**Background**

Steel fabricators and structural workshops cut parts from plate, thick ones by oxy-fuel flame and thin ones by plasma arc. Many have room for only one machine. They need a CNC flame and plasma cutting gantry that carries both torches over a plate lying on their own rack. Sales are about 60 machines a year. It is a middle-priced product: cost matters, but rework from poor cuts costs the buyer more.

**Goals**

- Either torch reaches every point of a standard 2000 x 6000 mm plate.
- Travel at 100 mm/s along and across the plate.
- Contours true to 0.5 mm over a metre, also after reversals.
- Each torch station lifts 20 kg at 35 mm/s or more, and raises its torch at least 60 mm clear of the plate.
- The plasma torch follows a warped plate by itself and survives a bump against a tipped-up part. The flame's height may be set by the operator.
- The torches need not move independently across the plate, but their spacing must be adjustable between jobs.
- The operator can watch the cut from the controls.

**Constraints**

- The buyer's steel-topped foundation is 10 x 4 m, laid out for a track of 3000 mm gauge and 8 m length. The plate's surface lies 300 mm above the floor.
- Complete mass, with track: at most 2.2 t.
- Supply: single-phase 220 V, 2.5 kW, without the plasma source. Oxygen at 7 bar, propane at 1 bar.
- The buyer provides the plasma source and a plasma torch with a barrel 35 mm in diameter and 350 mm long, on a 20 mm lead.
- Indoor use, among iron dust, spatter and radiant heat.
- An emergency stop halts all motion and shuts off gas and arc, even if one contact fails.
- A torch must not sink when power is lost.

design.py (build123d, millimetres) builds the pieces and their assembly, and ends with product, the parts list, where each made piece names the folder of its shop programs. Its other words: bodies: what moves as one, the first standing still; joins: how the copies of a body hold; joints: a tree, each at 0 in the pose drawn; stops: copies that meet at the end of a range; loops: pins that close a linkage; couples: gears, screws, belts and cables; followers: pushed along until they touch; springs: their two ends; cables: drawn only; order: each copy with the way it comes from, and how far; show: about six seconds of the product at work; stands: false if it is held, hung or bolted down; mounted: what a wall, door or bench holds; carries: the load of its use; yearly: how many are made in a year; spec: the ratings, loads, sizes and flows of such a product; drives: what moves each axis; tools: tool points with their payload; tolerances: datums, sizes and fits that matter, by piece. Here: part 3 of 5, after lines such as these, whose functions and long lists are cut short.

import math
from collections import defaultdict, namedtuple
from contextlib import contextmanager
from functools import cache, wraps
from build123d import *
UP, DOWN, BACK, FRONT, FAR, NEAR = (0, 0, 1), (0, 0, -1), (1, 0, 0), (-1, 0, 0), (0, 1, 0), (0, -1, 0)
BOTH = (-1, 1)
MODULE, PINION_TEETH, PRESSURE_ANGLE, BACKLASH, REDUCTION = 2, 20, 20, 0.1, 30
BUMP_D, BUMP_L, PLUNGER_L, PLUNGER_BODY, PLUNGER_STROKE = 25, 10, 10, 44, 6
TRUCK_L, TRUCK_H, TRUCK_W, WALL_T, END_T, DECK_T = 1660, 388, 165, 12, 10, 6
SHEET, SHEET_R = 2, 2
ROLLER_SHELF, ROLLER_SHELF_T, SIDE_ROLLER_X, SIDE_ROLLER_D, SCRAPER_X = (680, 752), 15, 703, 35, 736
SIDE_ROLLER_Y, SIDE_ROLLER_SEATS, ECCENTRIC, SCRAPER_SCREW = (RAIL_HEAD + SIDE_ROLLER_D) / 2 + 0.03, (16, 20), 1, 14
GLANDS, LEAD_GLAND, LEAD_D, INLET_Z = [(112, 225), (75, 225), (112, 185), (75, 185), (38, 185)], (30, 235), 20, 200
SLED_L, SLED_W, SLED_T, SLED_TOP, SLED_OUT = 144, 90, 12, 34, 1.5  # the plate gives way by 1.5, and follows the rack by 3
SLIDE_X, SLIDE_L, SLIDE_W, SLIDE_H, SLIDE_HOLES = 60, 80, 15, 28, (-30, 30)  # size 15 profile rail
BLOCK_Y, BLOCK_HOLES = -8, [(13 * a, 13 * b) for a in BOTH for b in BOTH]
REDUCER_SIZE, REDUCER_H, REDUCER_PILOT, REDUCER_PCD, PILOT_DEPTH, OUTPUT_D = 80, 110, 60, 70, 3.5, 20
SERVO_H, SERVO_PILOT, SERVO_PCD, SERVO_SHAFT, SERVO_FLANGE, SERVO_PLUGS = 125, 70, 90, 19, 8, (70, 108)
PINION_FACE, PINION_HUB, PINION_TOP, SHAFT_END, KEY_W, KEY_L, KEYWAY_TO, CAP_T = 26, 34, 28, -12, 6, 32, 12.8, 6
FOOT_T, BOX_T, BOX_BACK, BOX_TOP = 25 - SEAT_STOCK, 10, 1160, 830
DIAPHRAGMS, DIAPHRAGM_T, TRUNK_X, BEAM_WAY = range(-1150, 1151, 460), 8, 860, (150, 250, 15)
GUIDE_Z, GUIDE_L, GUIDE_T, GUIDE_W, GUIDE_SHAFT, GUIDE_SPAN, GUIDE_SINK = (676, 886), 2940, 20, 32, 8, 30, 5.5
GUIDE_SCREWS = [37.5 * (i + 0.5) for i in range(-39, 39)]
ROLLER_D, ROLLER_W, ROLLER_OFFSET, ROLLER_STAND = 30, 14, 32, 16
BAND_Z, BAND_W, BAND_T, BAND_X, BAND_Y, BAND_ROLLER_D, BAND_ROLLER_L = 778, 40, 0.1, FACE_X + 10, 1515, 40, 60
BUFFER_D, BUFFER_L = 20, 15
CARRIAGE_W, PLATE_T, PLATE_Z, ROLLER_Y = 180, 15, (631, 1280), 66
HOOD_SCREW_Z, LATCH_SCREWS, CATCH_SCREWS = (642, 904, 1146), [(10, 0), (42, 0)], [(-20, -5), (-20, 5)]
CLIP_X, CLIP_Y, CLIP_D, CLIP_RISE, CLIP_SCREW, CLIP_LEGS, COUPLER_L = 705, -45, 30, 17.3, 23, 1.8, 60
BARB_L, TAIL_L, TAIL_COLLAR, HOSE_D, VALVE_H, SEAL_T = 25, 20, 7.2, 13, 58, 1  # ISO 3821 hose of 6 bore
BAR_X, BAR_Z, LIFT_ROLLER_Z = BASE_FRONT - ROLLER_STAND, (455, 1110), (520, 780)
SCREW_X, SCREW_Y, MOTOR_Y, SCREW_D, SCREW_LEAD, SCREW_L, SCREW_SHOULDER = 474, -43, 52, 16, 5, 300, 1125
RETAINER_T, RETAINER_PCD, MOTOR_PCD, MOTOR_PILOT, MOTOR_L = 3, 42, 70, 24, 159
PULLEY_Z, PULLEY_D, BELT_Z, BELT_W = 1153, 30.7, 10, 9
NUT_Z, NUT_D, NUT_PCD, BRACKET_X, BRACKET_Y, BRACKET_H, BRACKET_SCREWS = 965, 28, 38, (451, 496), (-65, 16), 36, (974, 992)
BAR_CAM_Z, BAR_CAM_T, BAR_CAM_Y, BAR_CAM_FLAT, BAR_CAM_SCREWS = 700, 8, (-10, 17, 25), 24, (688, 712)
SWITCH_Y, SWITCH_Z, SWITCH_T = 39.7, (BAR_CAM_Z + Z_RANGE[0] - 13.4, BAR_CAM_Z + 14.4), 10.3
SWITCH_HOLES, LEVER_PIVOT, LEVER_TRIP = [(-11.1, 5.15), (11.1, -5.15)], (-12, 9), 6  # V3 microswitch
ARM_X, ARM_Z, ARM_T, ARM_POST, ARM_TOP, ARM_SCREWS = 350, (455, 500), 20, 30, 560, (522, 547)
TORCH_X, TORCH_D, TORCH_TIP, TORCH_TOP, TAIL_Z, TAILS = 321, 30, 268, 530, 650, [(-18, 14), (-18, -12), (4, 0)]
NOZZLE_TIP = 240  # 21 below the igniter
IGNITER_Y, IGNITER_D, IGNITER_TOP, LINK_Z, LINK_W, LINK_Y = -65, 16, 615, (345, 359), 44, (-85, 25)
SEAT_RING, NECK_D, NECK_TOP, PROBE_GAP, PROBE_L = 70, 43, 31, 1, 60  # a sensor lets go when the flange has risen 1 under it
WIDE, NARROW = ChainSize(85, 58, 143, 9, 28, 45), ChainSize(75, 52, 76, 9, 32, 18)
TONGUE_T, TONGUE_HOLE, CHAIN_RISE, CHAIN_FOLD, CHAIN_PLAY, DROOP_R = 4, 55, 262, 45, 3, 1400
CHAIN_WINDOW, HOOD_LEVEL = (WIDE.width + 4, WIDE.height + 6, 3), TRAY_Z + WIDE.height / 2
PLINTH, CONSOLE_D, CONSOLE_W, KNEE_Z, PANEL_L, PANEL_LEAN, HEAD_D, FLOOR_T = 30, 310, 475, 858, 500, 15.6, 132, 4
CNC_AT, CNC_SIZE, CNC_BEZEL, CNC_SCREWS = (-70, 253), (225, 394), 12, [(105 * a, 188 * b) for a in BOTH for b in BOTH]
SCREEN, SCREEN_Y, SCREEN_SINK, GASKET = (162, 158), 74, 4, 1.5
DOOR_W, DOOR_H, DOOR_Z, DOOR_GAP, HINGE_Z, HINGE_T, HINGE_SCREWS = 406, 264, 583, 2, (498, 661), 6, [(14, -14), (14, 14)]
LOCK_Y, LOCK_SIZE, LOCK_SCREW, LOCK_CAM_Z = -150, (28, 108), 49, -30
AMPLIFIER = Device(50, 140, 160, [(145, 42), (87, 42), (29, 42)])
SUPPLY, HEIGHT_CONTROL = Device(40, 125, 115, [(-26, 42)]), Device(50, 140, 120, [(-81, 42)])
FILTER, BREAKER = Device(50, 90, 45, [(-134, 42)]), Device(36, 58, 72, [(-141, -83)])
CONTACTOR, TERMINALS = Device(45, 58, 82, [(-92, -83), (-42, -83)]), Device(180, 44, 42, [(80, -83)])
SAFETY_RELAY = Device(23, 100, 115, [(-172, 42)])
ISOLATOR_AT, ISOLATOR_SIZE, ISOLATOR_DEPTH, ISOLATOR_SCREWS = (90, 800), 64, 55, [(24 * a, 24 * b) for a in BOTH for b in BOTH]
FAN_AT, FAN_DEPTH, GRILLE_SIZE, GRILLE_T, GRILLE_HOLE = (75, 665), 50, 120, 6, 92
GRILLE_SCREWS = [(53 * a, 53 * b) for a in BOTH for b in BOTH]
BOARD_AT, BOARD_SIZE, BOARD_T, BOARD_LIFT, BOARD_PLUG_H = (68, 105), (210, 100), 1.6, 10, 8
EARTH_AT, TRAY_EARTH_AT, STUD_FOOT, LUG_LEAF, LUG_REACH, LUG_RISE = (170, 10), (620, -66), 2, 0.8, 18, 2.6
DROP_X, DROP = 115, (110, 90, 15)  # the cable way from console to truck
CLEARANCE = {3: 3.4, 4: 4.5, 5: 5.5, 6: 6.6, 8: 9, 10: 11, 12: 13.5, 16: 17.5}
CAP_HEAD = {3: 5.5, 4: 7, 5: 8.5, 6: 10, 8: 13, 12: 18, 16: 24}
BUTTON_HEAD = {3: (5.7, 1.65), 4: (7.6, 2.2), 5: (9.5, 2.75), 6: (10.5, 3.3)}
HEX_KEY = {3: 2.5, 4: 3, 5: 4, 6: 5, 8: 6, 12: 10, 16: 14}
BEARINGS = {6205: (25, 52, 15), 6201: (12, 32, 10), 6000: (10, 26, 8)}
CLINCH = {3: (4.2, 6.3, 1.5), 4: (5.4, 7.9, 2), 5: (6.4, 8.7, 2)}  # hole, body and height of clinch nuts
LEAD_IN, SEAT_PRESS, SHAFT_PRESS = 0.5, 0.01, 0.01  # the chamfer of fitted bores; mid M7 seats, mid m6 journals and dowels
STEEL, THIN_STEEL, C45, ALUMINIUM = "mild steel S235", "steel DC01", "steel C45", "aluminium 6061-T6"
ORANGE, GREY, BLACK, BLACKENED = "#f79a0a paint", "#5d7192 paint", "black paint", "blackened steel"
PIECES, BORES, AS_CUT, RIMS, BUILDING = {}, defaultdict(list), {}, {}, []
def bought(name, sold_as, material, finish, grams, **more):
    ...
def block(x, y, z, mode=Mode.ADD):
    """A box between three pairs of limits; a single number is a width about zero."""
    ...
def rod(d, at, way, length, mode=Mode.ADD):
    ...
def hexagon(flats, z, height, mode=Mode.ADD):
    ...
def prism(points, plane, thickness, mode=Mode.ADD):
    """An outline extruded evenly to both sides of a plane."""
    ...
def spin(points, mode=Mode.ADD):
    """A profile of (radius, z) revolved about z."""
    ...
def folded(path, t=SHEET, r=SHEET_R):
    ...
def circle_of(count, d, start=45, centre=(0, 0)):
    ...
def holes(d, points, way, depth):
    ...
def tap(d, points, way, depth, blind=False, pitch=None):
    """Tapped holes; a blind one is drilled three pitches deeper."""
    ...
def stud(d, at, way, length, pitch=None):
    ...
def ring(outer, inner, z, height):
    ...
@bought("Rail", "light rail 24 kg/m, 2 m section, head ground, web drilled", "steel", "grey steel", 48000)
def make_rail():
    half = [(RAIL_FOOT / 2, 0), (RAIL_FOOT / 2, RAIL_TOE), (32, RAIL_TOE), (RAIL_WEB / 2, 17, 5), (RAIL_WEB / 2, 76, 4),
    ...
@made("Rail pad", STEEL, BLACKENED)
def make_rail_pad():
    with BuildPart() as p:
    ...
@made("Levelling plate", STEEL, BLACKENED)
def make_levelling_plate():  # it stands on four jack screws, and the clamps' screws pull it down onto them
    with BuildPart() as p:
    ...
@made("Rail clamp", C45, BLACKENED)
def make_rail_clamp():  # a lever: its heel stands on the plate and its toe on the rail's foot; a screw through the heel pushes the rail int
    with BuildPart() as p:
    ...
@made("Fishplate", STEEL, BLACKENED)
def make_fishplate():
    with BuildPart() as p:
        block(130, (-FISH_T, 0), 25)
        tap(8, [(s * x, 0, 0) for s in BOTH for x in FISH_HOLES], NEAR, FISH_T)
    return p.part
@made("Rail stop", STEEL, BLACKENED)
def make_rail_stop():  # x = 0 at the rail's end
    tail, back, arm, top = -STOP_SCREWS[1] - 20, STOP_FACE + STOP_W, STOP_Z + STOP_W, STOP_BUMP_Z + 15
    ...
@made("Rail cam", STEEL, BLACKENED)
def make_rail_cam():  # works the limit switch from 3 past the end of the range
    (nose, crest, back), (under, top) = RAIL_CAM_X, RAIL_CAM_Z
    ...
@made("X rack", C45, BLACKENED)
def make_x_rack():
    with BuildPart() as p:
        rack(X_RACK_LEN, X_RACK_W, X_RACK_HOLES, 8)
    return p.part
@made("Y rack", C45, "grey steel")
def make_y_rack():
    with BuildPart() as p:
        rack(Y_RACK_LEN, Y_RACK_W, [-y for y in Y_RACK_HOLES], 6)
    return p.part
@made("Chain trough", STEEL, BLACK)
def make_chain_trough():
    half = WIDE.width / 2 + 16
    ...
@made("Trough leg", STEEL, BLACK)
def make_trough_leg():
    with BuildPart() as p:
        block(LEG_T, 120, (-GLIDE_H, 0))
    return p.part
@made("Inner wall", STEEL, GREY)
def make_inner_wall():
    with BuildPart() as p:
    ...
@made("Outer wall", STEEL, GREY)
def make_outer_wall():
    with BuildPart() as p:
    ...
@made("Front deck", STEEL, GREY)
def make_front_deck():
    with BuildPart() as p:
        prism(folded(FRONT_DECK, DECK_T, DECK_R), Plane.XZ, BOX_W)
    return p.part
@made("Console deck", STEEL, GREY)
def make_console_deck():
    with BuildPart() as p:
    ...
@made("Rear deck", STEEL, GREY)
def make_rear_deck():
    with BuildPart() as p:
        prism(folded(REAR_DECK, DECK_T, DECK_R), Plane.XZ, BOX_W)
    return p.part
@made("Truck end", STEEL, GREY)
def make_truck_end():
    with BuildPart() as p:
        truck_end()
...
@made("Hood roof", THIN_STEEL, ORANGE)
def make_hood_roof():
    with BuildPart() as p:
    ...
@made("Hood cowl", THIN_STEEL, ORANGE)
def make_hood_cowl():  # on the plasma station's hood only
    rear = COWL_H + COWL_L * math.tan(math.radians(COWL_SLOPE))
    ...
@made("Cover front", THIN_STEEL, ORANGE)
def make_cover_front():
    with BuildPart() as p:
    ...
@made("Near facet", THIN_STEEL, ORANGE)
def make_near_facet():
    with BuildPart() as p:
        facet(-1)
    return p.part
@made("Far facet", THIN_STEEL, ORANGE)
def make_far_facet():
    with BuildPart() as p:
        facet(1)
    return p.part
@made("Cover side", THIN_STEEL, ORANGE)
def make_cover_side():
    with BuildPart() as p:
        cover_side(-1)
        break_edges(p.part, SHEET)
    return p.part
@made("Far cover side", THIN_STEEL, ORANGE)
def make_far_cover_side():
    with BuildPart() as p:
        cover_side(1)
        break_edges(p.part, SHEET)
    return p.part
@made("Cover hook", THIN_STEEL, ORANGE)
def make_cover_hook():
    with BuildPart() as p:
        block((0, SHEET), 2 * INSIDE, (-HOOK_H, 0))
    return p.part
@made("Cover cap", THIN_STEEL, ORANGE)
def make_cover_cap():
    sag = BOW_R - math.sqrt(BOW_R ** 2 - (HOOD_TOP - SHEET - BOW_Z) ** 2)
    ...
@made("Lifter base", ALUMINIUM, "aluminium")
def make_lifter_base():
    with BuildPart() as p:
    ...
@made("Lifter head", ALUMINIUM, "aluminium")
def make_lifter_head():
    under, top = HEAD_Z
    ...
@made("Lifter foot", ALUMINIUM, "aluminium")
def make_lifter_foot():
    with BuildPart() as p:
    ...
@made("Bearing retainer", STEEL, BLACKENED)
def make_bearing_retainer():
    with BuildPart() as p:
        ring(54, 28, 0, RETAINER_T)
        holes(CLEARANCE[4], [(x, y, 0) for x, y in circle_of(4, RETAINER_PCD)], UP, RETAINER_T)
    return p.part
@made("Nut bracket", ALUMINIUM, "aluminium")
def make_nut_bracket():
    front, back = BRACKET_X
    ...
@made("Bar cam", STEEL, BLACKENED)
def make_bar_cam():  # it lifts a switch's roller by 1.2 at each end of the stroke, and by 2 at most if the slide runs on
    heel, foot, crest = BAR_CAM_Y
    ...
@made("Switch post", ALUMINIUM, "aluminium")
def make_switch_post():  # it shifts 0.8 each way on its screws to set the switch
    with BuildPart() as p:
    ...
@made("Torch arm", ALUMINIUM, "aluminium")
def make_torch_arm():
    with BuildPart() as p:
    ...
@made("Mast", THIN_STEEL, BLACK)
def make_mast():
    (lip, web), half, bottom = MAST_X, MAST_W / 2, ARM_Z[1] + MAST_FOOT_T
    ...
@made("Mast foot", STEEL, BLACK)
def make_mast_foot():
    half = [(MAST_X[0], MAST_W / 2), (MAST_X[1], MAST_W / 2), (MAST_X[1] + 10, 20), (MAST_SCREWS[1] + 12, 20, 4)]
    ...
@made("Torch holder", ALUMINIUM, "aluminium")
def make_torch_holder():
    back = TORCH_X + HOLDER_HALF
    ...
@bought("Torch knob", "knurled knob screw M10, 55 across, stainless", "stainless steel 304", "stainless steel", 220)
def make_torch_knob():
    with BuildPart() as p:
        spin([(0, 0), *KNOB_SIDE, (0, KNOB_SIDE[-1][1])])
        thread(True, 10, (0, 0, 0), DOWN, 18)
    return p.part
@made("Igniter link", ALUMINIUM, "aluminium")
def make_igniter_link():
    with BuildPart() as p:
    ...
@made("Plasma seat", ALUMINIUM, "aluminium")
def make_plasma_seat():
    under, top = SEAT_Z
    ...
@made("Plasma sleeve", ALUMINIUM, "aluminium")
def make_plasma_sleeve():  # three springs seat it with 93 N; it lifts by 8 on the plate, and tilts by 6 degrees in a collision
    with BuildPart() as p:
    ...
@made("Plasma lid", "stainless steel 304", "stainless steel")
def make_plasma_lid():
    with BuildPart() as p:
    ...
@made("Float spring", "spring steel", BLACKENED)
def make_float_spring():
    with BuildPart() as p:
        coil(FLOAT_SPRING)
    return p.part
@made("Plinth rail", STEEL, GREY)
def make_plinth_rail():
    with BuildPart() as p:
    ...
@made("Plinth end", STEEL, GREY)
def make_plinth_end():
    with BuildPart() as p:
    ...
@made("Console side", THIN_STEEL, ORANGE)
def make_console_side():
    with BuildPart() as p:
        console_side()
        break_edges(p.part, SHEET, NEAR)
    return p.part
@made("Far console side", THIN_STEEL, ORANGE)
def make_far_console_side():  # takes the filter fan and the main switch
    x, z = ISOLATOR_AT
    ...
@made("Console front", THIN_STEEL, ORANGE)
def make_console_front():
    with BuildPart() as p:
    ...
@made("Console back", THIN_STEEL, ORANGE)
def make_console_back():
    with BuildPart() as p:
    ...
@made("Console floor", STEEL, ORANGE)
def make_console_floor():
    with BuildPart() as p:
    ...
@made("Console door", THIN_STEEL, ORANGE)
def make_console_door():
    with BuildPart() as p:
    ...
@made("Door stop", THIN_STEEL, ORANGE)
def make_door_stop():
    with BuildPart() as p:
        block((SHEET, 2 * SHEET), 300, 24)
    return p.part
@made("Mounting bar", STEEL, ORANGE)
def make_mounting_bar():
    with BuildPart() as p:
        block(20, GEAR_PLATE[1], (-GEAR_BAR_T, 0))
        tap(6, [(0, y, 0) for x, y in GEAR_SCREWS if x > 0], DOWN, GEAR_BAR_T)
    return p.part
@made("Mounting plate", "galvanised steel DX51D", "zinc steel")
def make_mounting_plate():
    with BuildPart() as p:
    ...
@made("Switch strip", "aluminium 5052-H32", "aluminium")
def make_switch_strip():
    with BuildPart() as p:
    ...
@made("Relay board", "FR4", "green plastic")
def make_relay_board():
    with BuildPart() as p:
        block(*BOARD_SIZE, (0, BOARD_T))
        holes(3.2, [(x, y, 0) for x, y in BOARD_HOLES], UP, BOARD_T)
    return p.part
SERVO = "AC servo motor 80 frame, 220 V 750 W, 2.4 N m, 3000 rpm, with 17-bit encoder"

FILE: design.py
REDUCER = f"planetary gearbox reducer 80 frame, {REDUCTION}:1, 70 N m, taper roller output bearings for 5 kN"
GEARMOTOR = "DC gear motor 60 frame, 24 V 30 W, 6:1, 500 rpm, 0.46 N m, with suppression capacitors and a 0.15 N m power-off brake"
BALL_SCREW = "rolled ball screw 1605 with flange nut and machined ends, 359 long"
TRACK_ROLLER = "sealed U-groove track roller bearing 30 x 14 for 8 shaft, on an M8 stud"
SIDE_ROLLER = "sealed cam follower bearing KR35, or KRE35 with eccentric collar"
PROFILE_RAIL = f"profile rail and carriage 15, preloaded, {SLIDE_L} long, rail tapped M5 from below, 11.4 kN"
TWIN_SHAFT = "twin-shaft roller guide 32 x 20, hardened shafts of 8"


@bought("Servo motor", SERVO, "aluminium", "black paint", 2400)
def make_servo_motor():
    with BuildPart() as p:
        block(REDUCER_SIZE, REDUCER_SIZE, (SERVO_FLANGE, SERVO_H - 30))
        chamfer(p.edges().filter_by(Axis.Z), 25)
        block(REDUCER_SIZE, REDUCER_SIZE, (0, SERVO_FLANGE))
        rod(72, (0, 0, SERVO_H), DOWN, 30)
        rod(SERVO_PILOT - 0.03, (0, 0, 0), DOWN, 3)
        for z in SERVO_PLUGS:  # keyed power and encoder plugs
            rod(20, (30, 0, z), BACK, 22)
        holes(SERVO_SHAFT + 0.1, [(0, 0, -3)], UP, 90)
        holes(41, [(0, 0, 14.8)], UP, 60.4)
        holes(CLEARANCE[5], [(x, y, 0) for x, y in circle_of(4, SERVO_PCD)], UP, SERVO_FLANGE)
    return p.part


@bought("Servo rotor", SERVO, "steel", "bright steel", 700)
def make_servo_rotor():
    with BuildPart() as p:
        rod(SERVO_SHAFT, (0, 0, -35), UP, 120)
        rod(40, (0, 0, 15), UP, 60)
        block((0, SERVO_SHAFT / 2 + 2.5), KEY_W, (-33, -10))
    return p.part


@bought("Reducer", REDUCER, "steel", "grey steel", 2300)
def make_reducer():
    with BuildPart() as p:
        rod(REDUCER_SIZE, (0, 0, 0), UP, REDUCER_H)
        block(REDUCER_SIZE, REDUCER_SIZE, (REDUCER_H - 36, REDUCER_H))
        rod(REDUCER_PILOT - 0.03, (0, 0, 0), DOWN, 3)
        spin([(0, -3), (12.55, -3), (12.55, 19.8), (25.5, 19.8), (25.5, 45.2), (6.05, 45.2), (6.05, 59.8), (20.5, 59.8), (20.5, 68.2),
              (16.05, 68.2), (16.05, REDUCER_H - 4), (SERVO_PILOT / 2, REDUCER_H - 4), (SERVO_PILOT / 2, REDUCER_H), (0, REDUCER_H)], Mode.SUBTRACT)
        tap(6, [(x, y, 0) for x, y in circle_of(4, REDUCER_PCD)], UP, 13)
        tap(5, [(x, y, REDUCER_H) for x, y in circle_of(4, SERVO_PCD)], DOWN, 13)
    return p.part


@bought("Reducer input", REDUCER, "steel", "bright steel", 220)
def make_reducer_input():
    with BuildPart() as p:
        spin([(0, 45.5), (6, 45.5), (6, 60), (20, 60), (20, 68), (16, 68), (16, REDUCER_H - 6), (0, REDUCER_H - 6)])
        holes(SERVO_SHAFT, [(0, 0, REDUCER_H)], DOWN, 37)
        block((0, SERVO_SHAFT / 2 + 2.8), KEY_W, (REDUCER_H - 37, REDUCER_H), Mode.SUBTRACT)
    return p.part


def key_shape(mode=Mode.ADD):
    with BuildSketch(Plane((OUTPUT_D / 2 - 3.5, 0, (SHAFT_END + PINION_TOP) / 2), UP, BACK)) as section:
        SlotOverall(KEY_L, KEY_W)
    extrude(section.sketch, KEY_W, mode=mode)


@bought("Reducer output", REDUCER, "steel", "bright steel", 580)
def make_reducer_output():
    with BuildPart() as p:
        spin([(0, SHAFT_END), (OUTPUT_D / 2 - 1, SHAFT_END), (OUTPUT_D / 2 - 0.01, SHAFT_END + 1), (OUTPUT_D / 2 - 0.01, PINION_TOP),
              (12.5, PINION_TOP), (12.5, 20 + SLED_TOP), (25, 20 + SLED_TOP), (25, 45 + SLED_TOP), (0, 45 + SLED_TOP)])
        key_shape(Mode.SUBTRACT)
        tap(6, [(0, 0, SHAFT_END)], UP, 18)
    return p.part


@bought("Pinion key", "round-ended shaft key 6 x 6, 32 long, to DIN 6885", C45, "bright steel", 9)
def make_pinion_key():
    with BuildPart() as p:
        key_shape()
    return p.part


def profile_section(length, play=0.0, mode=Mode.ADD):
    r = SLIDE_W / 2 + play
    half = [(r, 0), (r, 7), (r - 2, 8.5), (r - 2, 10.5), (r, 12), (r, SLIDE_W + play)]
    prism(half + [(-x, z) for x, z in half[::-1]], Plane.XZ, length, mode)


@bought("Mesh rail", PROFILE_RAIL, "bearing steel", "bright steel", 116)
def make_mesh_rail():
    with BuildPart() as p:
        profile_section(SLIDE_L)
        tap(5, [(0, y, 0) for y in SLIDE_HOLES], UP, 8)
    return p.part


@bought("Mesh carriage", PROFILE_RAIL, "bearing steel", "grey steel", 180)
def make_mesh_carriage():
    with BuildPart() as p:
        block(34, 39.4, (4.3, SLIDE_H))
        block(33, 61.4, (4.3, SLIDE_H - 1))
        profile_section(SLIDE_L, 0.03, Mode.SUBTRACT)
        tap(4, [(x, y, SLIDE_H) for x, y in BLOCK_HOLES], DOWN, 5)
    return p.part


def twin_shaft(length):
    """The guide's section along z, its shafts at +y and -y."""
    block(GUIDE_T, GUIDE_W, length - 2)
    for s in BOTH:
        rod(GUIDE_SHAFT, (0, s * GUIDE_SPAN / 2, -length / 2), UP, length)


@bought("Beam guide", f"{TWIN_SHAFT}, {GUIDE_L} long", "steel", "aluminium", 6700)
def make_beam_guide():
    with BuildPart() as p:
        twin_shaft(GUIDE_L)
        holes(6, [(-GUIDE_T / 2, 0, z) for z in GUIDE_SCREWS], BACK, GUIDE_T)
        holes(10, [(-GUIDE_T / 2, 0, z) for z in GUIDE_SCREWS], BACK, GUIDE_SINK)
    return p.part


@bought("Sliding bar", f"{TWIN_SHAFT}, {BAR_Z[1] - BAR_Z[0]} long, tapped M6", "steel", "aluminium", 1520)
def make_sliding_bar():
    with BuildPart() as p:
        twin_shaft(BAR_Z[1] - BAR_Z[0])
        tap(6, [(-GUIDE_T / 2, 0, z - sum(BAR_Z) / 2) for z in ARM_SCREWS + BAR_CAM_SCREWS + BRACKET_SCREWS], BACK, GUIDE_T)
    return p.part


def raceway(offset, middle, width, d, play=0.0, mode=Mode.ADD):
    rod(d + play, (offset, 0, middle - width / 2), UP, width, mode)
    rod(d + 4 + play, (offset, 0, middle - 3 - play), UP, 6 + 2 * play, mode)


def track_roller_stud(offset):
    hexagon(14, 0, ROLLER_STAND - ROLLER_W / 2 - 0.5)
    raceway(offset, ROLLER_STAND - 0.25, ROLLER_W + 0.5, 12)
    stud(8, (0, 0, -10), DOWN, 14)
    rod(7.98, (0, 0, 0), DOWN, 10)


@bought("Roller stud", TRACK_ROLLER, "bearing steel", "bright steel", 35)
def make_roller_stud():
    with BuildPart() as p:
        track_roller_stud(0)
    return p.part


@bought("Roller eccentric", TRACK_ROLLER, "bearing steel", "bright steel", 35)
def make_roller_eccentric():
    with BuildPart() as p:
        track_roller_stud(ECCENTRIC)
    return p.part


@bought("Track roller", TRACK_ROLLER, "bearing steel", "bright steel", 52)
def make_track_roller():
    with BuildPart() as p:
        rod(ROLLER_D, (0, 0, ROLLER_STAND - ROLLER_W / 2), UP, ROLLER_W)
        with Locations((0, 0, ROLLER_STAND)):
            Torus(ROLLER_OFFSET - GUIDE_SPAN / 2, GUIDE_SHAFT / 2 + 0.04, mode=Mode.SUBTRACT)
        raceway(0, ROLLER_STAND, ROLLER_W, 12, 0.06, Mode.SUBTRACT)
    return p.part


def side_roller_stud(offset):
    rod(28, (offset, 0, 0), UP, 0.6)
    raceway(offset, 10.1, 19, 18)
    stud(16, (offset, 0, -15.5), DOWN, 17, 1.5)
    rod(15.98, (offset, 0, 0), DOWN, 15.5)
    if offset:
        rod(SIDE_ROLLER_SEATS[1] - 0.02, (0, 0, 0), DOWN, 14)
    hexagon(6, -32.5, 5, Mode.SUBTRACT)


@bought("Side roller stud", SIDE_ROLLER, "bearing steel", "bright steel", 90)
def make_side_roller_stud():
    with BuildPart() as p:
        side_roller_stud(0)
    return p.part


@bought("Side roller eccentric", SIDE_ROLLER, "bearing steel", "bright steel", 90)
def make_side_roller_eccentric():
    with BuildPart() as p:
        side_roller_stud(ECCENTRIC)
    return p.part


@bought("Side roller", SIDE_ROLLER, "bearing steel", "bright steel", 85)
def make_side_roller():
    with BuildPart() as p:
        rod(SIDE_ROLLER_D, (0, 0, 0.8), UP, 18)
        raceway(0, 10.1, 20, 18, 0.06, Mode.SUBTRACT)
    return p.part


@bought("Steel band", f"high-yield 301 spring steel band {BAND_W} x {BAND_T}, spliced endless at the flame carriage's clamp", "spring steel",
        "#62646e steel", 195, flexible=True)
def make_steel_band():
    with BuildPart() as p:
        with BuildSketch():
            SlotCenterToCenter(2 * BAND_Y, BAND_ROLLER_D + 2 * BAND_T, rotation=90)
            SlotCenterToCenter(2 * BAND_Y, BAND_ROLLER_D, rotation=90, mode=Mode.SUBTRACT)
        extrude(amount=BAND_W / 2, both=True)
    return p.part


@bought("Lifter motor", GEARMOTOR, "steel", "black paint", 1350)
def make_lifter_motor():
    with BuildPart() as p:
        block(60, 60, (-42, 0))
        fillet(p.edges().filter_by(Axis.Z), 4)
        rod(58, (0, 0, -42), DOWN, 80)
        rod(MOTOR_PILOT - 0.05, (0, 0, 0), UP, 3)
        rod(46, (0, 0, -122), DOWN, 25)  # the brake
        block(14, 16, (-MOTOR_L, -147))  # keyed plug for motor and brake
        holes(10.1, [(0, 0, 3)], DOWN, 35)
        holes(31, [(0, 0, -9.8)], DOWN, 10.4)
        tap(5, [(x, y, 0) for x, y in circle_of(4, MOTOR_PCD)], DOWN, 14)
    return p.part


def flatted_end(z, length):
    rod(10, (0, 0, z), UP, length)
    block((-6, -4.5), 10, (z, z + length), Mode.SUBTRACT)


@bought("Lifter motor shaft", GEARMOTOR, "steel", "bright steel", 90)
def make_lifter_motor_shaft():
    with BuildPart() as p:
        rod(10, (0, 0, -30), UP, 40)
        rod(30, (0, 0, -20), UP, 10)
        flatted_end(10, 24)
    return p.part


@bought("Ball screw", BALL_SCREW, "bearing steel", "bright steel", 481)
def make_ball_screw():
    with BuildPart() as p:
        stud(SCREW_D, (0, 0, 0), DOWN, SCREW_L, SCREW_LEAD)
        rod(BEARINGS[6000][0] + SHAFT_PRESS, (0, 0, -SCREW_L), DOWN, 11)
        chamfer(p.edges().sort_by(Axis.Z)[0], LEAD_IN)
        rod(BEARINGS[6201][0] + SHAFT_PRESS, (0, 0, 0), UP, 18)
        stud(12, (0, 0, 18), UP, PULLEY_Z - SCREW_SHOULDER - 18, 1)
        flatted_end(PULLEY_Z - SCREW_SHOULDER, 20)
    return p.part


@bought("Ball nut", BALL_SCREW, "bearing steel", "grey steel", 220)
def make_ball_nut():
    with BuildPart() as p:
        rod(48, (0, 0, 0), DOWN, 10)
        block(48, 40, (-10, 0), Mode.INTERSECT)
        rod(NUT_D - 0.02, (0, 0, 0), UP, 40)
        holes(CLEARANCE[5], [(x, y, 0) for x, y in circle_of(4, NUT_PCD)], DOWN, 10)
        tap(SCREW_D, [(0, 0, -10)], UP, 50, pitch=SCREW_LEAD)
    return p.part


@bought("Lifter pulley", "timing pulley HTD 5M, 20 teeth, 9 mm belt, bore 10", "aluminium", "aluminium", 32)
def make_lifter_pulley():
    low, high = BELT_Z - 0.5, BELT_Z + BELT_W + 0.5
    with BuildPart() as p:
        spin([(5, 0), (12, 0), (12, low - 1.5), (18, low - 1.5), (18, low), (PULLEY_D / 2, low), (PULLEY_D / 2, high), (18, high),
              (18, high + 1.5), (5, high + 1.5)])
        tap(4, [(-12, 0, 4)], BACK, 8)
    return p.part


@bought("Lifter belt", "timing belt HTD 290-5M, 9 mm wide", "rubber", "black rubber", 10)
def make_lifter_belt():
    with BuildPart() as p:
        with BuildSketch():
            SlotCenterToCenter(MOTOR_Y - SCREW_Y, PULLEY_D + 3.4, rotation=90)
            SlotCenterToCenter(MOTOR_Y - SCREW_Y, PULLEY_D, rotation=90, mode=Mode.SUBTRACT)
        extrude(amount=BELT_W)
    return p.part


@bought("Rubber buffer", "rubber buffer 20 x 15 with hollow face, stud M6 x 10", "rubber", "black rubber", 12)
def make_rubber_buffer():
    with BuildPart() as p:
        spin([(0, 0), (BUFFER_D / 2, 0), (BUFFER_D / 2, BUFFER_L, 2), (7, BUFFER_L), (5, BUFFER_L - 4), (0, BUFFER_L - 4)])
        stud(6, (0, 0, 0), DOWN, 10)
    return p.part


@bought("Bump stop", "rubber bump stop 25 x 10, stud M6 x 10", "rubber", "black rubber", 14)
def make_bump_stop():
    with BuildPart() as p:
        spin([(0, 0), (BUMP_D / 2, 0), (BUMP_D / 2, BUMP_L, 2), (0, BUMP_L)])
        stud(6, (0, 0, 0), DOWN, 10)
    return p.part


@bought("Clamp knob", "star knob 32, M6x20 stud, DIN 6336", "PA6-GF30", "black plastic", 16)
def make_clamp_knob():
    with BuildPart() as p:
        with BuildSketch(Plane.XY.offset(10)) as star:
            Circle(16)
            with PolarLocations(18, 7):
                Circle(5, mode=Mode.SUBTRACT)
            fillet(star.vertices(), 2)
        extrude(amount=11)
        rod(12, (0, 0, 0), UP, 10)
        stud(6, (0, 0, 0), DOWN, 20)
    return p.part


@bought("Wheel circlip", "internal circlip DIN472 52 x 2", "spring steel", BLACKENED, 8, flexible=True)
def make_wheel_circlip():
    with BuildPart() as p:
        ring(CIRCLIP_GROOVE[0], 46, 0, 2)
        block((0, 30), 8, (0, 2), Mode.SUBTRACT)
    return p.part


# ---------------------------------------------------------------- drag chains

WIDE_CHAIN, NARROW_CHAIN = "drag chain 45 x 125, bridge type, with end brackets", "drag chain 40 x 58, bridge type, with end brackets"
NYLON, CHAIN_BLACK = "PA6-GF30", "#24252b plastic"


def chain_cheeks(size, start, end, pins, eyes):
    """Both cheeks of a link along x: inner lobes with pins at its start, outer lobes with eyes at its end. It folds toward -z."""
    r, half, lobe = size.height / 2, size.width / 2, size.wall / 2 + 0.15
    for s in BOTH:
        block((start, end), (s * half, s * (half - size.wall)), size.height)
        for x, way, used, depth in ((start, 1, pins, 0), (end, -1, eyes, size.wall - lobe)):
            if used:
                rod(size.height, (x, s * half, 0), (0, -s, 0), size.wall)
                rod(size.height + 1, (x, s * (half - depth), 0), (0, -s, 0), lobe, Mode.SUBTRACT)
                block((x, x + way * (r + 0.4)), (s * (half - depth), s * (half - depth - lobe)), (-r, 0 if pins and eyes else r), Mode.SUBTRACT)
        if pins:
            rod(12, (start, s * (half - 0.5), 0), (0, -s, 0), lobe)
        if eyes:
            holes(12.3, [(end, s * half, 0)], (0, -s, 0), size.wall)


def chain_link(size):
    chain_cheeks(size, 0, size.pitch, True, True)
    for s in BOTH:
        block(((size.pitch - size.bar) / 2, (size.pitch + size.bar) / 2), size.width - 2 * size.wall, (s * size.height / 2, s * (size.height / 2 - 6)))


def chain_end(size, way):
    """An end bracket about its pin: the fixed one runs on toward +x, the moving one lies toward -x."""
    r = size.height / 2
    chain_cheeks(size, *sorted((0, way * (r + 7))), way > 0, way < 0)
    block((way * (r + 1), way * (r + 7)), size.width, (-r, TONGUE_T - r))
    block((way * (r + 1), way * (TONGUE_HOLE + 12)), size.width - 2 * size.wall, (-r, TONGUE_T - r))
    holes(6, [(way * TONGUE_HOLE, s * size.screw, -r) for s in BOTH], UP, TONGUE_T)


@bought("Wide chain link", WIDE_CHAIN, NYLON, CHAIN_BLACK, 170)
def make_wide_chain_link():
    with BuildPart() as p:
        chain_link(WIDE)
    return p.part


@bought("Wide chain anchor", WIDE_CHAIN, NYLON, CHAIN_BLACK, 70)
def make_wide_chain_anchor():
    with BuildPart() as p:
        chain_end(WIDE, 1)
    return p.part


@bought("Wide chain end", WIDE_CHAIN, NYLON, CHAIN_BLACK, 70)
def make_wide_chain_end():
    with BuildPart() as p:
        chain_end(WIDE, -1)
    return p.part


@bought("Narrow chain link", NARROW_CHAIN, NYLON, CHAIN_BLACK, 110)
def make_narrow_chain_link():
    with BuildPart() as p:
        chain_link(NARROW)
    return p.part


@bought("Narrow chain anchor", NARROW_CHAIN, NYLON, CHAIN_BLACK, 50)
def make_narrow_chain_anchor():
    with BuildPart() as p:
        chain_end(NARROW, 1)
    return p.part


@bought("Narrow chain end", NARROW_CHAIN, NYLON, CHAIN_BLACK, 50)
def make_narrow_chain_end():
    with BuildPart() as p:
        chain_end(NARROW, -1)
    return p.part


# ---------------------------------------------------------------- torch, gas parts and sensors

TORCH = "oxy-fuel machine cutting torch, barrel 30, with nozzle, needle valves and flashback arrestors"


def hose_tail(tip):
    """A collar for the ferrule, and four barbs for a hose of 6 bore."""
    root, barbs = tip - TAIL_L, [(r, tip - z) for start in (16, 12, 8, 4) for r, z in ((3.5, start), (3, start - 4))]
    spin([(0, root), (TAIL_COLLAR / 2, root), (TAIL_COLLAR / 2, root + 2), (3, root + 2), (3, tip - 16), *barbs, (0, tip)])


@bought("Flame torch", TORCH, "brass", "brass", 1100)
def make_flame_torch():
    r = TORCH_D / 2 - 0.03
    with BuildPart() as p:
        spin([(1, TORCH_TIP), (5, TORCH_TIP), (8, TORCH_TIP + 3), (r - 2, TORCH_TIP + 4), (r, TORCH_TIP + 8), (r, TORCH_TIP + 26),
              (r - 2, TORCH_TIP + 27), (r, TORCH_TIP + 30), (r, TORCH_TOP), (1, TORCH_TOP)])
    return p.part


@bought("Cutting nozzle", TORCH, "copper", "copper", 17)
def make_cutting_nozzle():
    with BuildPart() as p:
        spin([(1, NOZZLE_TIP), (3.5, NOZZLE_TIP), (5, NOZZLE_TIP + 10), (5, TORCH_TIP), (1, TORCH_TIP)])
    return p.part


@bought("Torch head", TORCH, "brass", BLACK, 420)
def make_torch_head():
    with BuildPart() as p:
        spin([(0, TORCH_TOP), (16, TORCH_TOP), (16, 545), (12, 550), (12, 568), (0, 568)])
        prism([(-14, 568), (14, 568), (14, 596, 3), (-30, 596, 3), (-30, 578, 3)], Plane.XZ, 46)
    return p.part


@bought("Torch valve", TORCH, "brass", "brass", 60)
def make_torch_valve():
    with BuildPart() as p:
        spin([(0, 0), (7, 0), (7, 10), (13, 11), (13, 22, 2), (3, 22), (3, 27), (0, 27)])
    return p.part


@bought("Flashback arrestor", TORCH, "brass", "brass", 70)
def make_flashback_arrestor():
    with BuildPart() as p:
        hexagon(16, 596, 10)
        rod(15, (0, 0, 606), UP, TAIL_Z - TAIL_L - 606)
        hose_tail(TAIL_Z)
    return p.part


@bought("Igniter", "automatic gas igniter with flashback arrestor and spark coil, 24 V 10 W", "brass", "brass", 520)
def make_igniter():
    with BuildPart() as p:
        rod(IGNITER_D - 0.06, (0, 0, 322), UP, IGNITER_TOP - TAIL_L - 322)
        for z in (400, 432, 470, 580):
            hexagon(18, z, 12)
        block(24, 24, (529, 569))
        hose_tail(IGNITER_TOP)
        rod(12, (0, 0, 322), DOWN, 4)
        stud(10, (0, 0, 318), DOWN, 8, 1)
    return p.part


@bought("Igniter nozzle", "igniter pilot nozzle, cranked, M10 x 1", "brass", "brass", 70)
def make_igniter_nozzle():
    crank = Vector(0, math.sin(math.radians(25)), -math.cos(math.radians(25)))
    ball = Vector(0, 0, 304) + crank * 35
    with BuildPart() as p:
        rod(16, (0, 0, 318), DOWN, 18)
        rod(13, (0, 0, 304), crank, 30)
        with Locations(ball):
            Sphere(11)
        holes(4, [ball], Vector(0, -IGNITER_Y, NOZZLE_TIP - 3) - ball, 12)  # the pilot flame's port aims under the cutting nozzle
        tap(10, [(0, 0, 318)], DOWN, 10, pitch=1)
    return p.part


@bought("Gas valve", "solenoid valve 2/2, normally closed, for oxygen and fuel gas, 24 V 5 W, 10 bar, swivel stud M10 x 1", "brass", "brass", 190)
def make_gas_valve():
    with BuildPart() as p:
        stud(10, (0, 0, 0), DOWN, 8, 1)
        hexagon(17, 0, 8)
        block(22, 22, (8, VALVE_H - TAIL_L))
        rod(22, (0, 11, 24), FAR, 28)
        hose_tail(VALVE_H)
        holes(4, [(0, 0, -8)], UP, VALVE_H + 8)
    return p.part


@bought("Hose barb", "hose barb fitting M10x1, hose 6 mm, straight, brass", "brass", "brass", 14)
def make_hose_barb():
    with BuildPart() as p:
        stud(10, (0, 0, 0), DOWN, 8, 1)
        hexagon(14, 0, BARB_L - TAIL_L)
        hose_tail(BARB_L)
        holes(4, [(0, 0, -8)], UP, BARB_L + 8)
    return p.part


@bought("Sealing ring", "flat sealing ring DIN 7603 10 x 13.5 x 1, copper, for M10", "copper, annealed", "copper", 0.55)
def make_sealing_ring():
    with BuildPart() as p:
        ring(13.5, 10.2, 0, SEAL_T)
    return p.part


@bought("Crimp ferrule", "crimp ferrule for gas hose of 6 bore, brass", "brass", "brass", 3)
def make_crimp_ferrule():  # as crimped
    eye, bore = TAIL_COLLAR / 2, HOSE_D / 2
    with BuildPart() as p:
        spin([(eye, 0), (bore + 0.5, 0), (bore + 0.5, TAIL_L - 1), (bore, TAIL_L - 1), (bore, 1.5), (eye, 1.5)])
    return p.part


LIMIT_SWITCH = f"ball plunger limit switch M12 x 1, opens after 1 of its {PLUNGER_STROKE} stroke, 24 V 1 A, IP67"


@bought("Limit switch", LIMIT_SWITCH, "brass", "chrome", 35)
def make_limit_switch():
    with BuildPart() as p:
        stud(12, (0, 0, -PLUNGER_L), DOWN, PLUNGER_BODY, 1)
        holes(6.06, [(0, 0, -PLUNGER_L)], DOWN, 20)
        holes(8.1, [(0, 0, -PLUNGER_L - 20)], DOWN, PLUNGER_STROKE + 2)
    return p.part


@bought("Switch plunger", LIMIT_SWITCH, "steel", "chrome", 7)
def make_switch_plunger():  # its tip is at z = 0
    with BuildPart() as p:
        spin([(0, -PLUNGER_L - 20), (3, -PLUNGER_L - 20), (3, 0, 2.5), (0, 0)])
        rod(8, (0, 0, -PLUNGER_L - 20), DOWN, 2)
    return p.part


MICROSWITCH = "lever microswitch V3, short roller lever, 5 A 250 V"


@bought("Lifter switch", MICROSWITCH, "pbt", "black plastic", 6)
def make_lifter_switch():
    with BuildPart() as p:
        block(27.8, 15.9, (0, SWITCH_T))
        for x in (-5, 5):
            block((x - 0.25, x + 0.25), (-16, -7), (2.75, 7.55))
        with Locations(LEVER_PIVOT):
            for z in (1.4, 7.4):
                block(3.2, 3.2, (z, z + 1.5))
            rod(1.1, (0, 0, 2), UP, 6)
        holes(3.1, [(x, y, 0) for x, y in SWITCH_HOLES], UP, SWITCH_T)
    return p.part


@bought("Switch lever", MICROSWITCH, "stainless steel 304", "stainless steel", 0.8)
def make_switch_lever():
    with BuildPart() as p:
        prism([(0, 0.5), (13, 3), (13, 3.5), (0, 1)], Plane.XY.offset(SWITCH_T / 2), 4.3)
        rod(1.9, (0, 0, 3), UP, 4.3)
        rod(4.8, (12, 5.3, 3), UP, 4.3)
        holes(1.16, [(0, 0, 3)], UP, 4.3)
    return p.part


@bought("Proximity switch", "inductive proximity sensor M8 x 1, flush, NPN, 24 V, range 2 mm on all metals", "stainless steel 304", "chrome", 20)
def make_proximity_switch():
    with BuildPart() as p:
        stud(8, (0, 0, 0), UP, PROBE_L, 1)
    return p.part


@bought("Lifter socket", "circular connector GX16, 7 pins, socket with keyed plug, 5 A", "zinc", "chrome", 30)
def make_lifter_socket():
    with BuildPart() as p:
        stud(16, (0, 0, 0), DOWN, PLATE_T + 3, 1)
        spin([(0, 0), (9.5, 0), (9.5, 12), (7.5, 12), (7.5, 28), (5, 34), (0, 34)])
    return p.part


@bought("Torch coupler", "central connector socket for a plasma torch lead, with cutting current, pilot and air, 130 A", "PA6", "black plastic", 110)
def make_torch_coupler():
    with BuildPart() as p:
        rod(CLIP_D, (0, -COUPLER_L / 2, CLIP_RISE), FAR, COUPLER_L)
        holes(CLIP_D - 8, [(0, -COUPLER_L / 2, CLIP_RISE)], FAR, 15)
    return p.part


@bought("Toggle latch", "chromed toggle latch with wire bail, 60 x 26, 300 N", "steel", "chrome", 24)
def make_toggle_latch():
    with BuildPart() as p:
        prism([(3, -11, 2), (34, -11), (47, -5, 3), (47, 5, 3), (34, 11), (3, 11, 2)], Plane.XY.offset(0.75), 1.5)
        prism([(15, 1.5), (37, 1.5), (37, 5), (22, 12, 4), (15, 12, 3)], Plane.XZ, 20)
        with BuildSketch(Plane((3.5, 0, 1.5))):
            RectangleRounded(36, 26, 5)
            RectangleRounded(30, 20, 2, mode=Mode.SUBTRACT)
        extrude(amount=3)
        holes(CLEARANCE[3], [(x, y, 0) for x, y in LATCH_SCREWS], UP, 1.5)
    return p.part


@bought("Latch catch", "chromed keeper clip for the toggle latch, 20 x 18", "steel", "chrome", 6)
def make_latch_catch():
    with BuildPart() as p:
        block((-25, -5), 18, (0, 1.5))
        prism([(-11.5, 1.5), (-6, 1.5), (-6, 9, 3), (-11.5, 9)], Plane.XZ, 16)
        holes(CLEARANCE[3], [(x, y, 0) for x, y in CATCH_SCREWS], UP, 1.5)
    return p.part


# ---------------------------------------------------------------- console equipment

CNC = "CNC cutting controller with screen and keypad, 24 V 30 W, 16 inputs, 16 outputs, RS-485, USB"
HINGE, LOCK = "cabinet butt hinge 50 x 44, black zinc", "flush cabinet lock 108 x 28 with detented quarter-turn cam"


@bought("CNC unit", CNC, "aluminium", "#565a70 paint", 3400)
def make_cnc_unit():
    with BuildPart() as p:
        block(*CNC_SIZE, (0, CNC_BEZEL))
        fillet(p.edges().filter_by(Axis.Z), 4)
        block(CNC_SIZE[0] - 38, CNC_SIZE[1] - 38, (-55, 0))
        block(120, (-150, -135), (-65, -55))  # D-sub plugs
        with Locations((0, SCREEN_Y, CNC_BEZEL)):
            block(*SCREEN, (-SCREEN_SINK, 0), Mode.SUBTRACT)
        holes(CLEARANCE[4], [(x, y, 0) for x, y in CNC_SCREWS], UP, CNC_BEZEL)
        holes(9, [(x, y, SHEET) for x, y in CNC_SCREWS], UP, CNC_BEZEL)
    return p.part


def pane(mode=Mode.ADD):
    block(*(size - 2 * GASKET for size in SCREEN), (1, SCREEN_SINK - 1), mode)


@bought("CNC screen", CNC, "glass", "#8792ab plastic", 120)
def make_cnc_screen():
    with BuildPart() as p:
        pane()
    return p.part


@bought("Screen gasket", CNC, "rubber", "black rubber", 10)
def make_screen_gasket():
    with BuildPart() as p:
        block(*SCREEN, (0, SCREEN_SINK - 1))
        block(*(size - 12 for size in SCREEN), (0, 1), Mode.SUBTRACT)
        pane(Mode.SUBTRACT)
    return p.part


@bought("CNC keys", CNC, "silicone", "#d9def0 plastic", 6)
def make_cnc_keys():
    with BuildPart() as p:
        block(150, 2, (0, 0.3))
        with BuildSketch():
            with GridLocations(42, 0, 4, 1):
                RectangleRounded(30, 14, 3)
        extrude(amount=2)
    return p.part


def button_barrel():
    stud(22, (0, 0, 0), DOWN, 16, 1)
    block(15, 15, (-48, -16))


@bought("Emergency stop", "mushroom emergency stop button for a 22 hole, latching, 2 NC, 24 V 3 A", "PA6", "red plastic", 55)
def make_emergency_stop():
    with BuildPart() as p:
        spin([(0, 0), (15, 0), (15, 12), (20, 14), (20, 30, 7), (0, 32)])
        button_barrel()
    return p.part


@bought("Start button", "push button 22 mm, green, 1 NO", "PA6", "#18a88a plastic", 35)
def make_start_button():
    with BuildPart() as p:
        spin([(0, 0), (15, 0), (15, 16), (12, 17), (12, 26, 4), (0, 27)])
        button_barrel()
    return p.part


@bought("Button nut", "panel nut M22 x 1", "PA6", "black plastic", 3)
def make_button_nut():
    with BuildPart() as p:
        hexagon(27, -6, 6)
        tap(22, [(0, 0, 0)], DOWN, 6, pitch=1)
    return p.part


@bought("Toggle switch", "toggle switch, 12 mm bush, 250 V 10 A", "brass", "chrome", 25)
def make_toggle_switch():
    with BuildPart() as p:
        block(18, 28, (-24, 0))
        stud(12, (0, 0, 0), UP, 12, 1)
        spin([(0, 12), (2, 12), (3, 32, 2), (0, 32)])
    return p.part


def hinge_leaf(side):
    block((side * 6.5, side * 22), 50, (-HINGE_T, 0))
    holes(CLEARANCE[4], [(side * x, y, 0) for x, y in HINGE_SCREWS], DOWN, HINGE_T)
    holes(8.5, [(side * x, y, 0) for x, y in HINGE_SCREWS], DOWN, 3)


@bought("Frame hinge", HINGE, "zinc", BLACK, 45)
def make_frame_hinge():
    with BuildPart() as p:
        hinge_leaf(-1)
        for s in BOTH:
            rod(11.6, (0, s * 25, 0), (0, -s, 0), 13)
            block((-7, 0), (s * 12, s * 25), (-5.8, 0))
        rod(5, (0, -25, 0), FAR, 50)
    return p.part


@bought("Door hinge", HINGE, "zinc", BLACK, 40)
def make_door_hinge():
    with BuildPart() as p:
        hinge_leaf(1)
        rod(11.6, (0, -11.8, 0), FAR, 23.6)
        block((0, 7), 23.6, (-5.8, 0))
        holes(5.1, [(0, -12, 0)], FAR, 24)
    return p.part


@bought("Door lock", LOCK, "zinc", "chrome", 130)
def make_door_lock():
    with BuildPart() as p:
        block(*LOCK_SIZE, (0, 3))
        fillet(p.edges().filter_by(Axis.Z), 4)
        block(LOCK_SIZE[0] - 6, LOCK_SIZE[1] - 24, (-14, 0))
        block(16, (-18, 40), (2, 3), Mode.SUBTRACT)
        holes(8.1, [(0, LOCK_CAM_Z, 3)], DOWN, 17)
        holes(14.2, [(0, LOCK_CAM_Z, 3)], DOWN, 4)
        holes(CLEARANCE[3], [(0, s * LOCK_SCREW, 0) for s in BOTH], UP, 3)
    return p.part


@bought("Lock barrel", LOCK, "zinc", "chrome", 10)
def make_lock_barrel():
    with BuildPart() as p:
        spin([(0, 3), (7, 3), (7, -1), (4, -1), (4, -14.1), (0, -14.1)])
        block(2, 8, (1, 3), Mode.SUBTRACT)
        block(5.6, 5.6, (-17, -14))
        tap(4, [(0, 0, -17)], UP, 8)
    return p.part


@bought("Lock cam", LOCK, "steel", "chrome", 35)
def make_lock_cam():
    reach = DOOR_W / 2 + LOCK_Y
    with BuildPart() as p:
        prism(folded([(-9, -14.1), (reach - 12, -14.1), (reach - 8, -SHEET - 0.1), (reach + 8, -SHEET - 0.1)], 3, 1), Plane.XZ, 16)
        block(5.7, 5.7, (-18, -14), Mode.SUBTRACT)
    return p.part


def device_case(device, ways):
    """A case on a two-screw foot, with two rows of terminals on its front."""
    block(device.width, device.height, (0, device.depth - 8))
    block(min(device.width, 30), device.height + 22, (0, SHEET))
    holes(CLEARANCE[4], [(0, s * (device.height / 2 + 6), 0) for s in BOTH], UP, SHEET)
    with Locations((0, 0, device.depth - 4)):
        with GridLocations(device.width / ways, device.height / 2, ways, 2):
            Box(device.width / ways - 3, device.height / 4, 8)


@bought("Servo amplifier", "AC servo amplifier 220 V 750 W, 4 A, 12 A peak", "aluminium", "dark grey plastic", 1300)
def make_servo_amplifier():
    with BuildPart() as p:
        device_case(AMPLIFIER, 1)
        with Locations(*[(AMPLIFIER.width / 2, 0, z) for z in range(16, 120, 12)]):
            Box(24, AMPLIFIER.height, 8, mode=Mode.SUBTRACT)
    return p.part


@bought("Power supply", "enclosed power supply 220 V to 24 V 10 A, 240 W", "aluminium", "aluminium", 700)
def make_power_supply():
    with BuildPart() as p:
        device_case(SUPPLY, 3)
    return p.part


@bought("Height controller", "arc voltage torch height controller, 24 V 5 W, RS-485, with current-limited 4 A PWM motor driver and brake output",
        "steel", "dark grey paint", 800)
def make_height_controller():
    with BuildPart() as p:
        device_case(HEIGHT_CONTROL, 1)
    return p.part


@bought("Mains filter", "mains filter 250 V 20 A", "steel", "zinc steel", 350)
def make_mains_filter():
    with BuildPart() as p:
        device_case(FILTER, 3)
    return p.part


@bought("Circuit breaker", "two-pole circuit breaker 250 V 16 A", "PA6", "white plastic", 220)
def make_circuit_breaker():
    with BuildPart() as p:
        device_case(BREAKER, 1)
        block(26, 6, (BREAKER.depth - 8, BREAKER.depth + 6))
    return p.part


@bought("Contactor", "contactor 25 A, three poles, auxiliary contact 1 NO and mirror contact, coil 24 V", "PA6", "light grey plastic", 380)
def make_contactor():
    with BuildPart() as p:
        device_case(CONTACTOR, 3)
    return p.part


@bought("Safety relay", "two-channel emergency stop safety relay with monitored reset, 24 V 2 W", "PA6", "yellow plastic", 190)
def make_safety_relay():
    with BuildPart() as p:
        device_case(SAFETY_RELAY, 1)
    return p.part


@bought("Main switch", "two-pole rotary main switch 250 V 25 A for panel mounting, with shrouded terminals", "PA6", "light grey plastic", 130)
def make_main_switch():
    with BuildPart() as p:
        block(ISOLATOR_SIZE - 4, ISOLATOR_SIZE - 4, (-12, 0))
        block(45, 54, (-ISOLATOR_DEPTH, 0))
        block(6, 6, (0, 14))
        tap(4, [(x, y, 0) for x, y in ISOLATOR_SCREWS], DOWN, 12)
    return p.part


@bought("Main switch handle", "padlockable rotary handle for the main switch, 64 x 64", "PA6", "red plastic", 50)
def make_main_switch_handle():
    with BuildPart() as p:
        block(ISOLATOR_SIZE, ISOLATOR_SIZE, (0, GRILLE_T))
        fillet(p.edges().filter_by(Axis.Z), 4)
        rod(50, (0, 0, 0), UP, 18)
        block(50, 12, (18, 34))
        block(6.2, 6.2, (0, 13), Mode.SUBTRACT)
        holes(8, [(15, -6, 26)], FAR, 12)
        holes(CLEARANCE[4], [(x, y, 0) for x, y in ISOLATOR_SCREWS], UP, GRILLE_T)
    return p.part

def grille(depth):
    """A louvred flange over a filter mat, with its duct behind the panel."""
    block(GRILLE_SIZE, GRILLE_SIZE, (0, GRILLE_T))
    block(GRILLE_HOLE - 3, GRILLE_HOLE - 3, (-depth, 0))
    holes(GRILLE_HOLE - 8, [(0, 0, 0)], DOWN, depth)
    with GridLocations(0, 10, 1, 8):
        Box(GRILLE_HOLE - 12, 7, GRILLE_T, align=(Align.CENTER, Align.CENTER, Align.MIN), mode=Mode.SUBTRACT)
    holes(CLEARANCE[4], [(x, y, 0) for x, y in GRILLE_SCREWS], UP, GRILLE_T)


@bought("Filter fan", "cabinet filter fan for a 92 x 92 opening, with mat and finger guard, 24 V 4 W, 40 m3/h, IP54", "ABS", "light grey plastic", 260)
def make_filter_fan():
    with BuildPart() as p:
        grille(FAN_DEPTH)
    return p.part


@bought("Exhaust filter", "cabinet exhaust filter for a 92 x 92 opening, with mat, IP54", "ABS", "light grey plastic", 90)
def make_exhaust_filter():
    with BuildPart() as p:
        grille(15)
    return p.part


@bought("Terminal strip", "terminal strip, 15 ways, 25 A", "PA6", "light grey plastic", 200)
def make_terminal_strip():
    with BuildPart() as p:
        device_case(TERMINALS, 15)
    return p.part


@bought("Earth stud", "earthing weld stud M6 x 10 with flange", "mild steel", "zinc steel", 4)
def make_earth_stud():
    with BuildPart() as p:
        rod(12, (0, 0, 0), UP, STUD_FOOT)
        stud(6, (0, 0, STUD_FOOT), UP, 10)
    return p.part


@bought("Earth lock washer", "serrated lock washer for M6, DIN 6798 A", "spring steel", "zinc steel", 0.4)
def make_earth_lock_washer():
    with BuildPart() as p:
        ring(11, 6.4, 0, LUG_LEAF)
    return p.part


@bought("Earth lug", "crimp ring lug for an M6 stud and 2.5 mm2 wire", "copper", "zinc steel", 1.8)
def make_earth_lug():
    with BuildPart() as p:
        ring(12, 6.4, 0, LUG_LEAF)
        block((5, LUG_REACH), 4.5, (0, LUG_LEAF))
        rod(4.5, (LUG_REACH, 0, LUG_RISE), FRONT, 8)
    return p.part


@bought("Inlet gland", "nylon strain-relief gland M20 x 1.5, for leads and hoses of 8 to 13", "PA6", "black plastic", 12)
def make_inlet_gland():
    with BuildPart() as p:
        stud(20, (0, 0, 0), DOWN, END_T, 1.5)
        hexagon(24, 0, 5)
        spin([(0, 5), (10, 5), (10, 8), (11.5, 8), (11.5, 25, 4), (0, 25)])
        hexagon(24, 8, 8)
        holes(13.2, [(0, 0, -END_T)], UP, END_T + 25)
    return p.part


@bought("Lead gland", "nylon strain-relief gland M32 x 1.5, for leads of 11 to 21", "PA6", "black plastic", 30)
def make_lead_gland():
    with BuildPart() as p:
        stud(32, (0, 0, 0), DOWN, END_T, 1.5)
        hexagon(36, 0, 6)
        spin([(0, 6), (16, 6), (16, 10), (17.5, 10), (17.5, 32, 5), (0, 32)])
        hexagon(36, 10, 10)
        holes(LEAD_D + 0.4, [(0, 0, -END_T)], UP, END_T + 32)
    return p.part


def grommet(hole, panel):
    """A flange on the panel's face at z = 0, a sleeve through the hole, and a lip behind it."""
    width, height, r = hole
    for grow, z, length, mode in ((4, 0, 2, Mode.ADD), (0, 0, -panel, Mode.ADD), (0.8, -panel, -1.5, Mode.ADD), (-2, 2, -panel - 4, Mode.SUBTRACT)):
        with BuildSketch(Plane.XY.offset(z)) as section:
            RectangleRounded(width + 2 * grow, height + 2 * grow, r + grow)
        extrude(section.sketch, length, mode=mode)


@bought("Hood grommet", "rectangular rubber blanking grommet for a 147 x 64 hole, 2 mm panel", "rubber", "black rubber", 30)
def make_hood_grommet():  # shuts the chain window that a station doesn't use
    with BuildPart() as p:
        grommet(CHAIN_WINDOW, SHEET)
        block(*CHAIN_WINDOW[:2], (0, 2))
    return p.part


@bought("Beam grommet", "rectangular rubber grommet for a 150 x 250 hole, 10 mm panel", "rubber", "black rubber", 33)
def make_beam_grommet():
    with BuildPart() as p:
        grommet(BEAM_WAY, BOX_T)
    return p.part


@bought("Console grommet", "rectangular rubber brush grommet for a 110 x 90 hole, 4 mm panel", "rubber", "black rubber", 11)
def make_console_grommet():
    with BuildPart() as p:
        grommet(DROP, FLOOR_T)
    return p.part


P_CLIP = f"rubber-lined steel loop clip for a diameter of {CLIP_D} and an M5 screw"


@bought("Cable clip", P_CLIP, "steel", "zinc steel", 6)
def make_cable_clip():
    with BuildPart() as p:
        rod(2 * CLIP_RISE, (0, -6, CLIP_RISE), FAR, 12)
        block((-CLIP_SCREW - 6, 1), 12, (0, CLIP_LEGS))
        holes(CLIP_D + 3, [(0, -6, CLIP_RISE)], FAR, 12)
        holes(5.3, [(-CLIP_SCREW, 0, 0)], UP, CLIP_LEGS)
    return p.part


@bought("Cable clip liner", P_CLIP, "rubber", "black rubber", 1.5)
def make_cable_clip_liner():
    with BuildPart() as p:
        rod(CLIP_D + 3, (0, -7.2, CLIP_RISE), FAR, 14.4)
        holes(CLIP_D, [(0, -7.2, CLIP_RISE)], FAR, 14.4)
    return p.part


@bought("Board standoff", "hexagon standoff M3 x 10, male and female, brass", "brass", "brass", 2)
def make_board_standoff():
    with BuildPart() as p:
        hexagon(5.5, 0, BOARD_LIFT)
        stud(3, (0, 0, 0), DOWN, 4)
        tap(3, [(0, 0, BOARD_LIFT)], DOWN, 7)
    return p.part


# ---------------------------------------------------------------- standard parts

def shank(d, length):
    return [(0, -length), (0.4 * d, -length), (d / 2, 0.1 * d - length)]


def make_cap_screw(d, length):
    r = CAP_HEAD[d] / 2
    with BuildPart() as p:
        spin([*shank(d, length), (d / 2, 0), (r, 0), (r, 0.9 * d), (r - 0.1 * d, d), (0, d)])
        hexagon(HEX_KEY[d], 0.45 * d, d, Mode.SUBTRACT)
    return p.part


def make_button_screw(d, length):
    head, height = BUTTON_HEAD[d]
    with BuildPart() as p:
        spin([*shank(d, length), (d / 2, 0), (head / 2, 0), (0.45 * head, 0.4 * height), (0.24 * head, height), (0, height)])
        hexagon(0.62 * d, 0.3 * height, height, Mode.SUBTRACT)
    return p.part


def make_countersunk_screw(d, length):
    with BuildPart() as p:
        spin([*shank(d, length), (d / 2, -0.62 * d), (1.12 * d, 0), (0, 0)])
        hexagon(d - 2, -2.5, 2.5, Mode.SUBTRACT)
    return p.part


def make_set_screw(d, length):
    with BuildPart() as p:
        spin([*shank(d, length), (d / 2, 0), (0, 0)])
        hexagon(d / 2, -d / 2, d / 2, Mode.SUBTRACT)
    return p.part


def make_threaded_rod(d, length):
    with BuildPart() as p:
        rod(d, (0, 0, 0), DOWN, length)
    return p.part


def make_dowel(d, length):
    with BuildPart() as p:
        spin([(0, length), *chamfered(d + SHAFT_PRESS, length, d / 10), (0, 0)])
    return p.part


def make_nut(d, flats, height):
    with BuildPart() as p:
        hexagon(flats, 0, height)
        holes(d, [(0, 0, 0)], UP, height)
    return p.part


def make_clinch_nut(d):
    hole, body, height = CLINCH[d]
    with BuildPart() as p:
        spin([(d / 2, -0.9), (hole / 2, -0.9), (hole / 2, 0), (body / 2, 0), (body / 2, height), (d / 2, height)])
    return p.part


def make_washer(bore, outside, thickness):
    with BuildPart() as p:
        ring(outside, bore, 0, thickness)
    return p.part


def make_e_clip():
    with BuildPart() as p:
        ring(E_CLIP_D, E_CLIP_GROOVE, 0, E_CLIP_T)
        block((0, E_CLIP_D), E_CLIP_GROOVE - 1, (0, E_CLIP_T), Mode.SUBTRACT)
    return p.part


def make_bearing_ring(number, outer):
    bore, outside, width = BEARINGS[number]
    race = bore + 0.32 * (outside - bore)
    with BuildPart() as p:
        ring(*((outside, race + 0.6) if outer else (race, bore)), 0, width)
    return p.part


# ---------------------------------------------------------------- layout, in the order of assembly

PLACES, BODIES, STEPS = defaultdict(list), {"track": []}, [[]]
JOINS, JOINTS, COUPLES, LOOPS, STOPS, SPRINGS, FOLLOWERS, DRIVES, TOOLS, CABLES, MOUNTED = ([] for _ in range(11))


def numbers(vector):
    return [round(v, 4) for v in vector]

def standard(name, sold_as, finish=BLACKENED):
    PIECES.setdefault(name, {"bought": sold_as, "finish": finish})
    return name


def screw_name(kind, d, length, locked=False):
    """Set screws, and screws that move with a drive or are too short to keep their stretch, get thread lock."""
    return f"{kind} screw M{d}x{length}" + " with thread lock" * (locked or length <= 2 * d)


def cap(d, length, locked=False):
    return standard(screw_name("Cap", d, length, locked), f"ISO4762 M{d}x{length}")


def button(d, length):
    return standard(screw_name("Button", d, length), f"ISO7380 M{d}x{length}", "zinc steel")


def sunk(d, length, locked=False):
    return standard(screw_name("Countersunk", d, length, locked), f"ISO10642 M{d}x{length}", "zinc steel")


def grub(d, length):
    return standard(screw_name("Set", d, length, locked=True), f"ISO4026 M{d}x{length}")


def dowel(d, length):
    return standard(f"Dowel {d}x{length}", f"ISO2338 {d}x{length}", "bright steel")


def thin_nut(size):
    return standard(f"Thin nut {size}", f"ISO4035 {size}", "zinc steel")


def washer(d):
    return standard(f"Washer M{d}", f"ISO7089 M{d}", "zinc steel")


NUT = standard("Nut M8", "ISO4032 M8", "zinc steel")


def join(kind, first, *others):
    JOINS.extend([first, other, kind] for other in others)
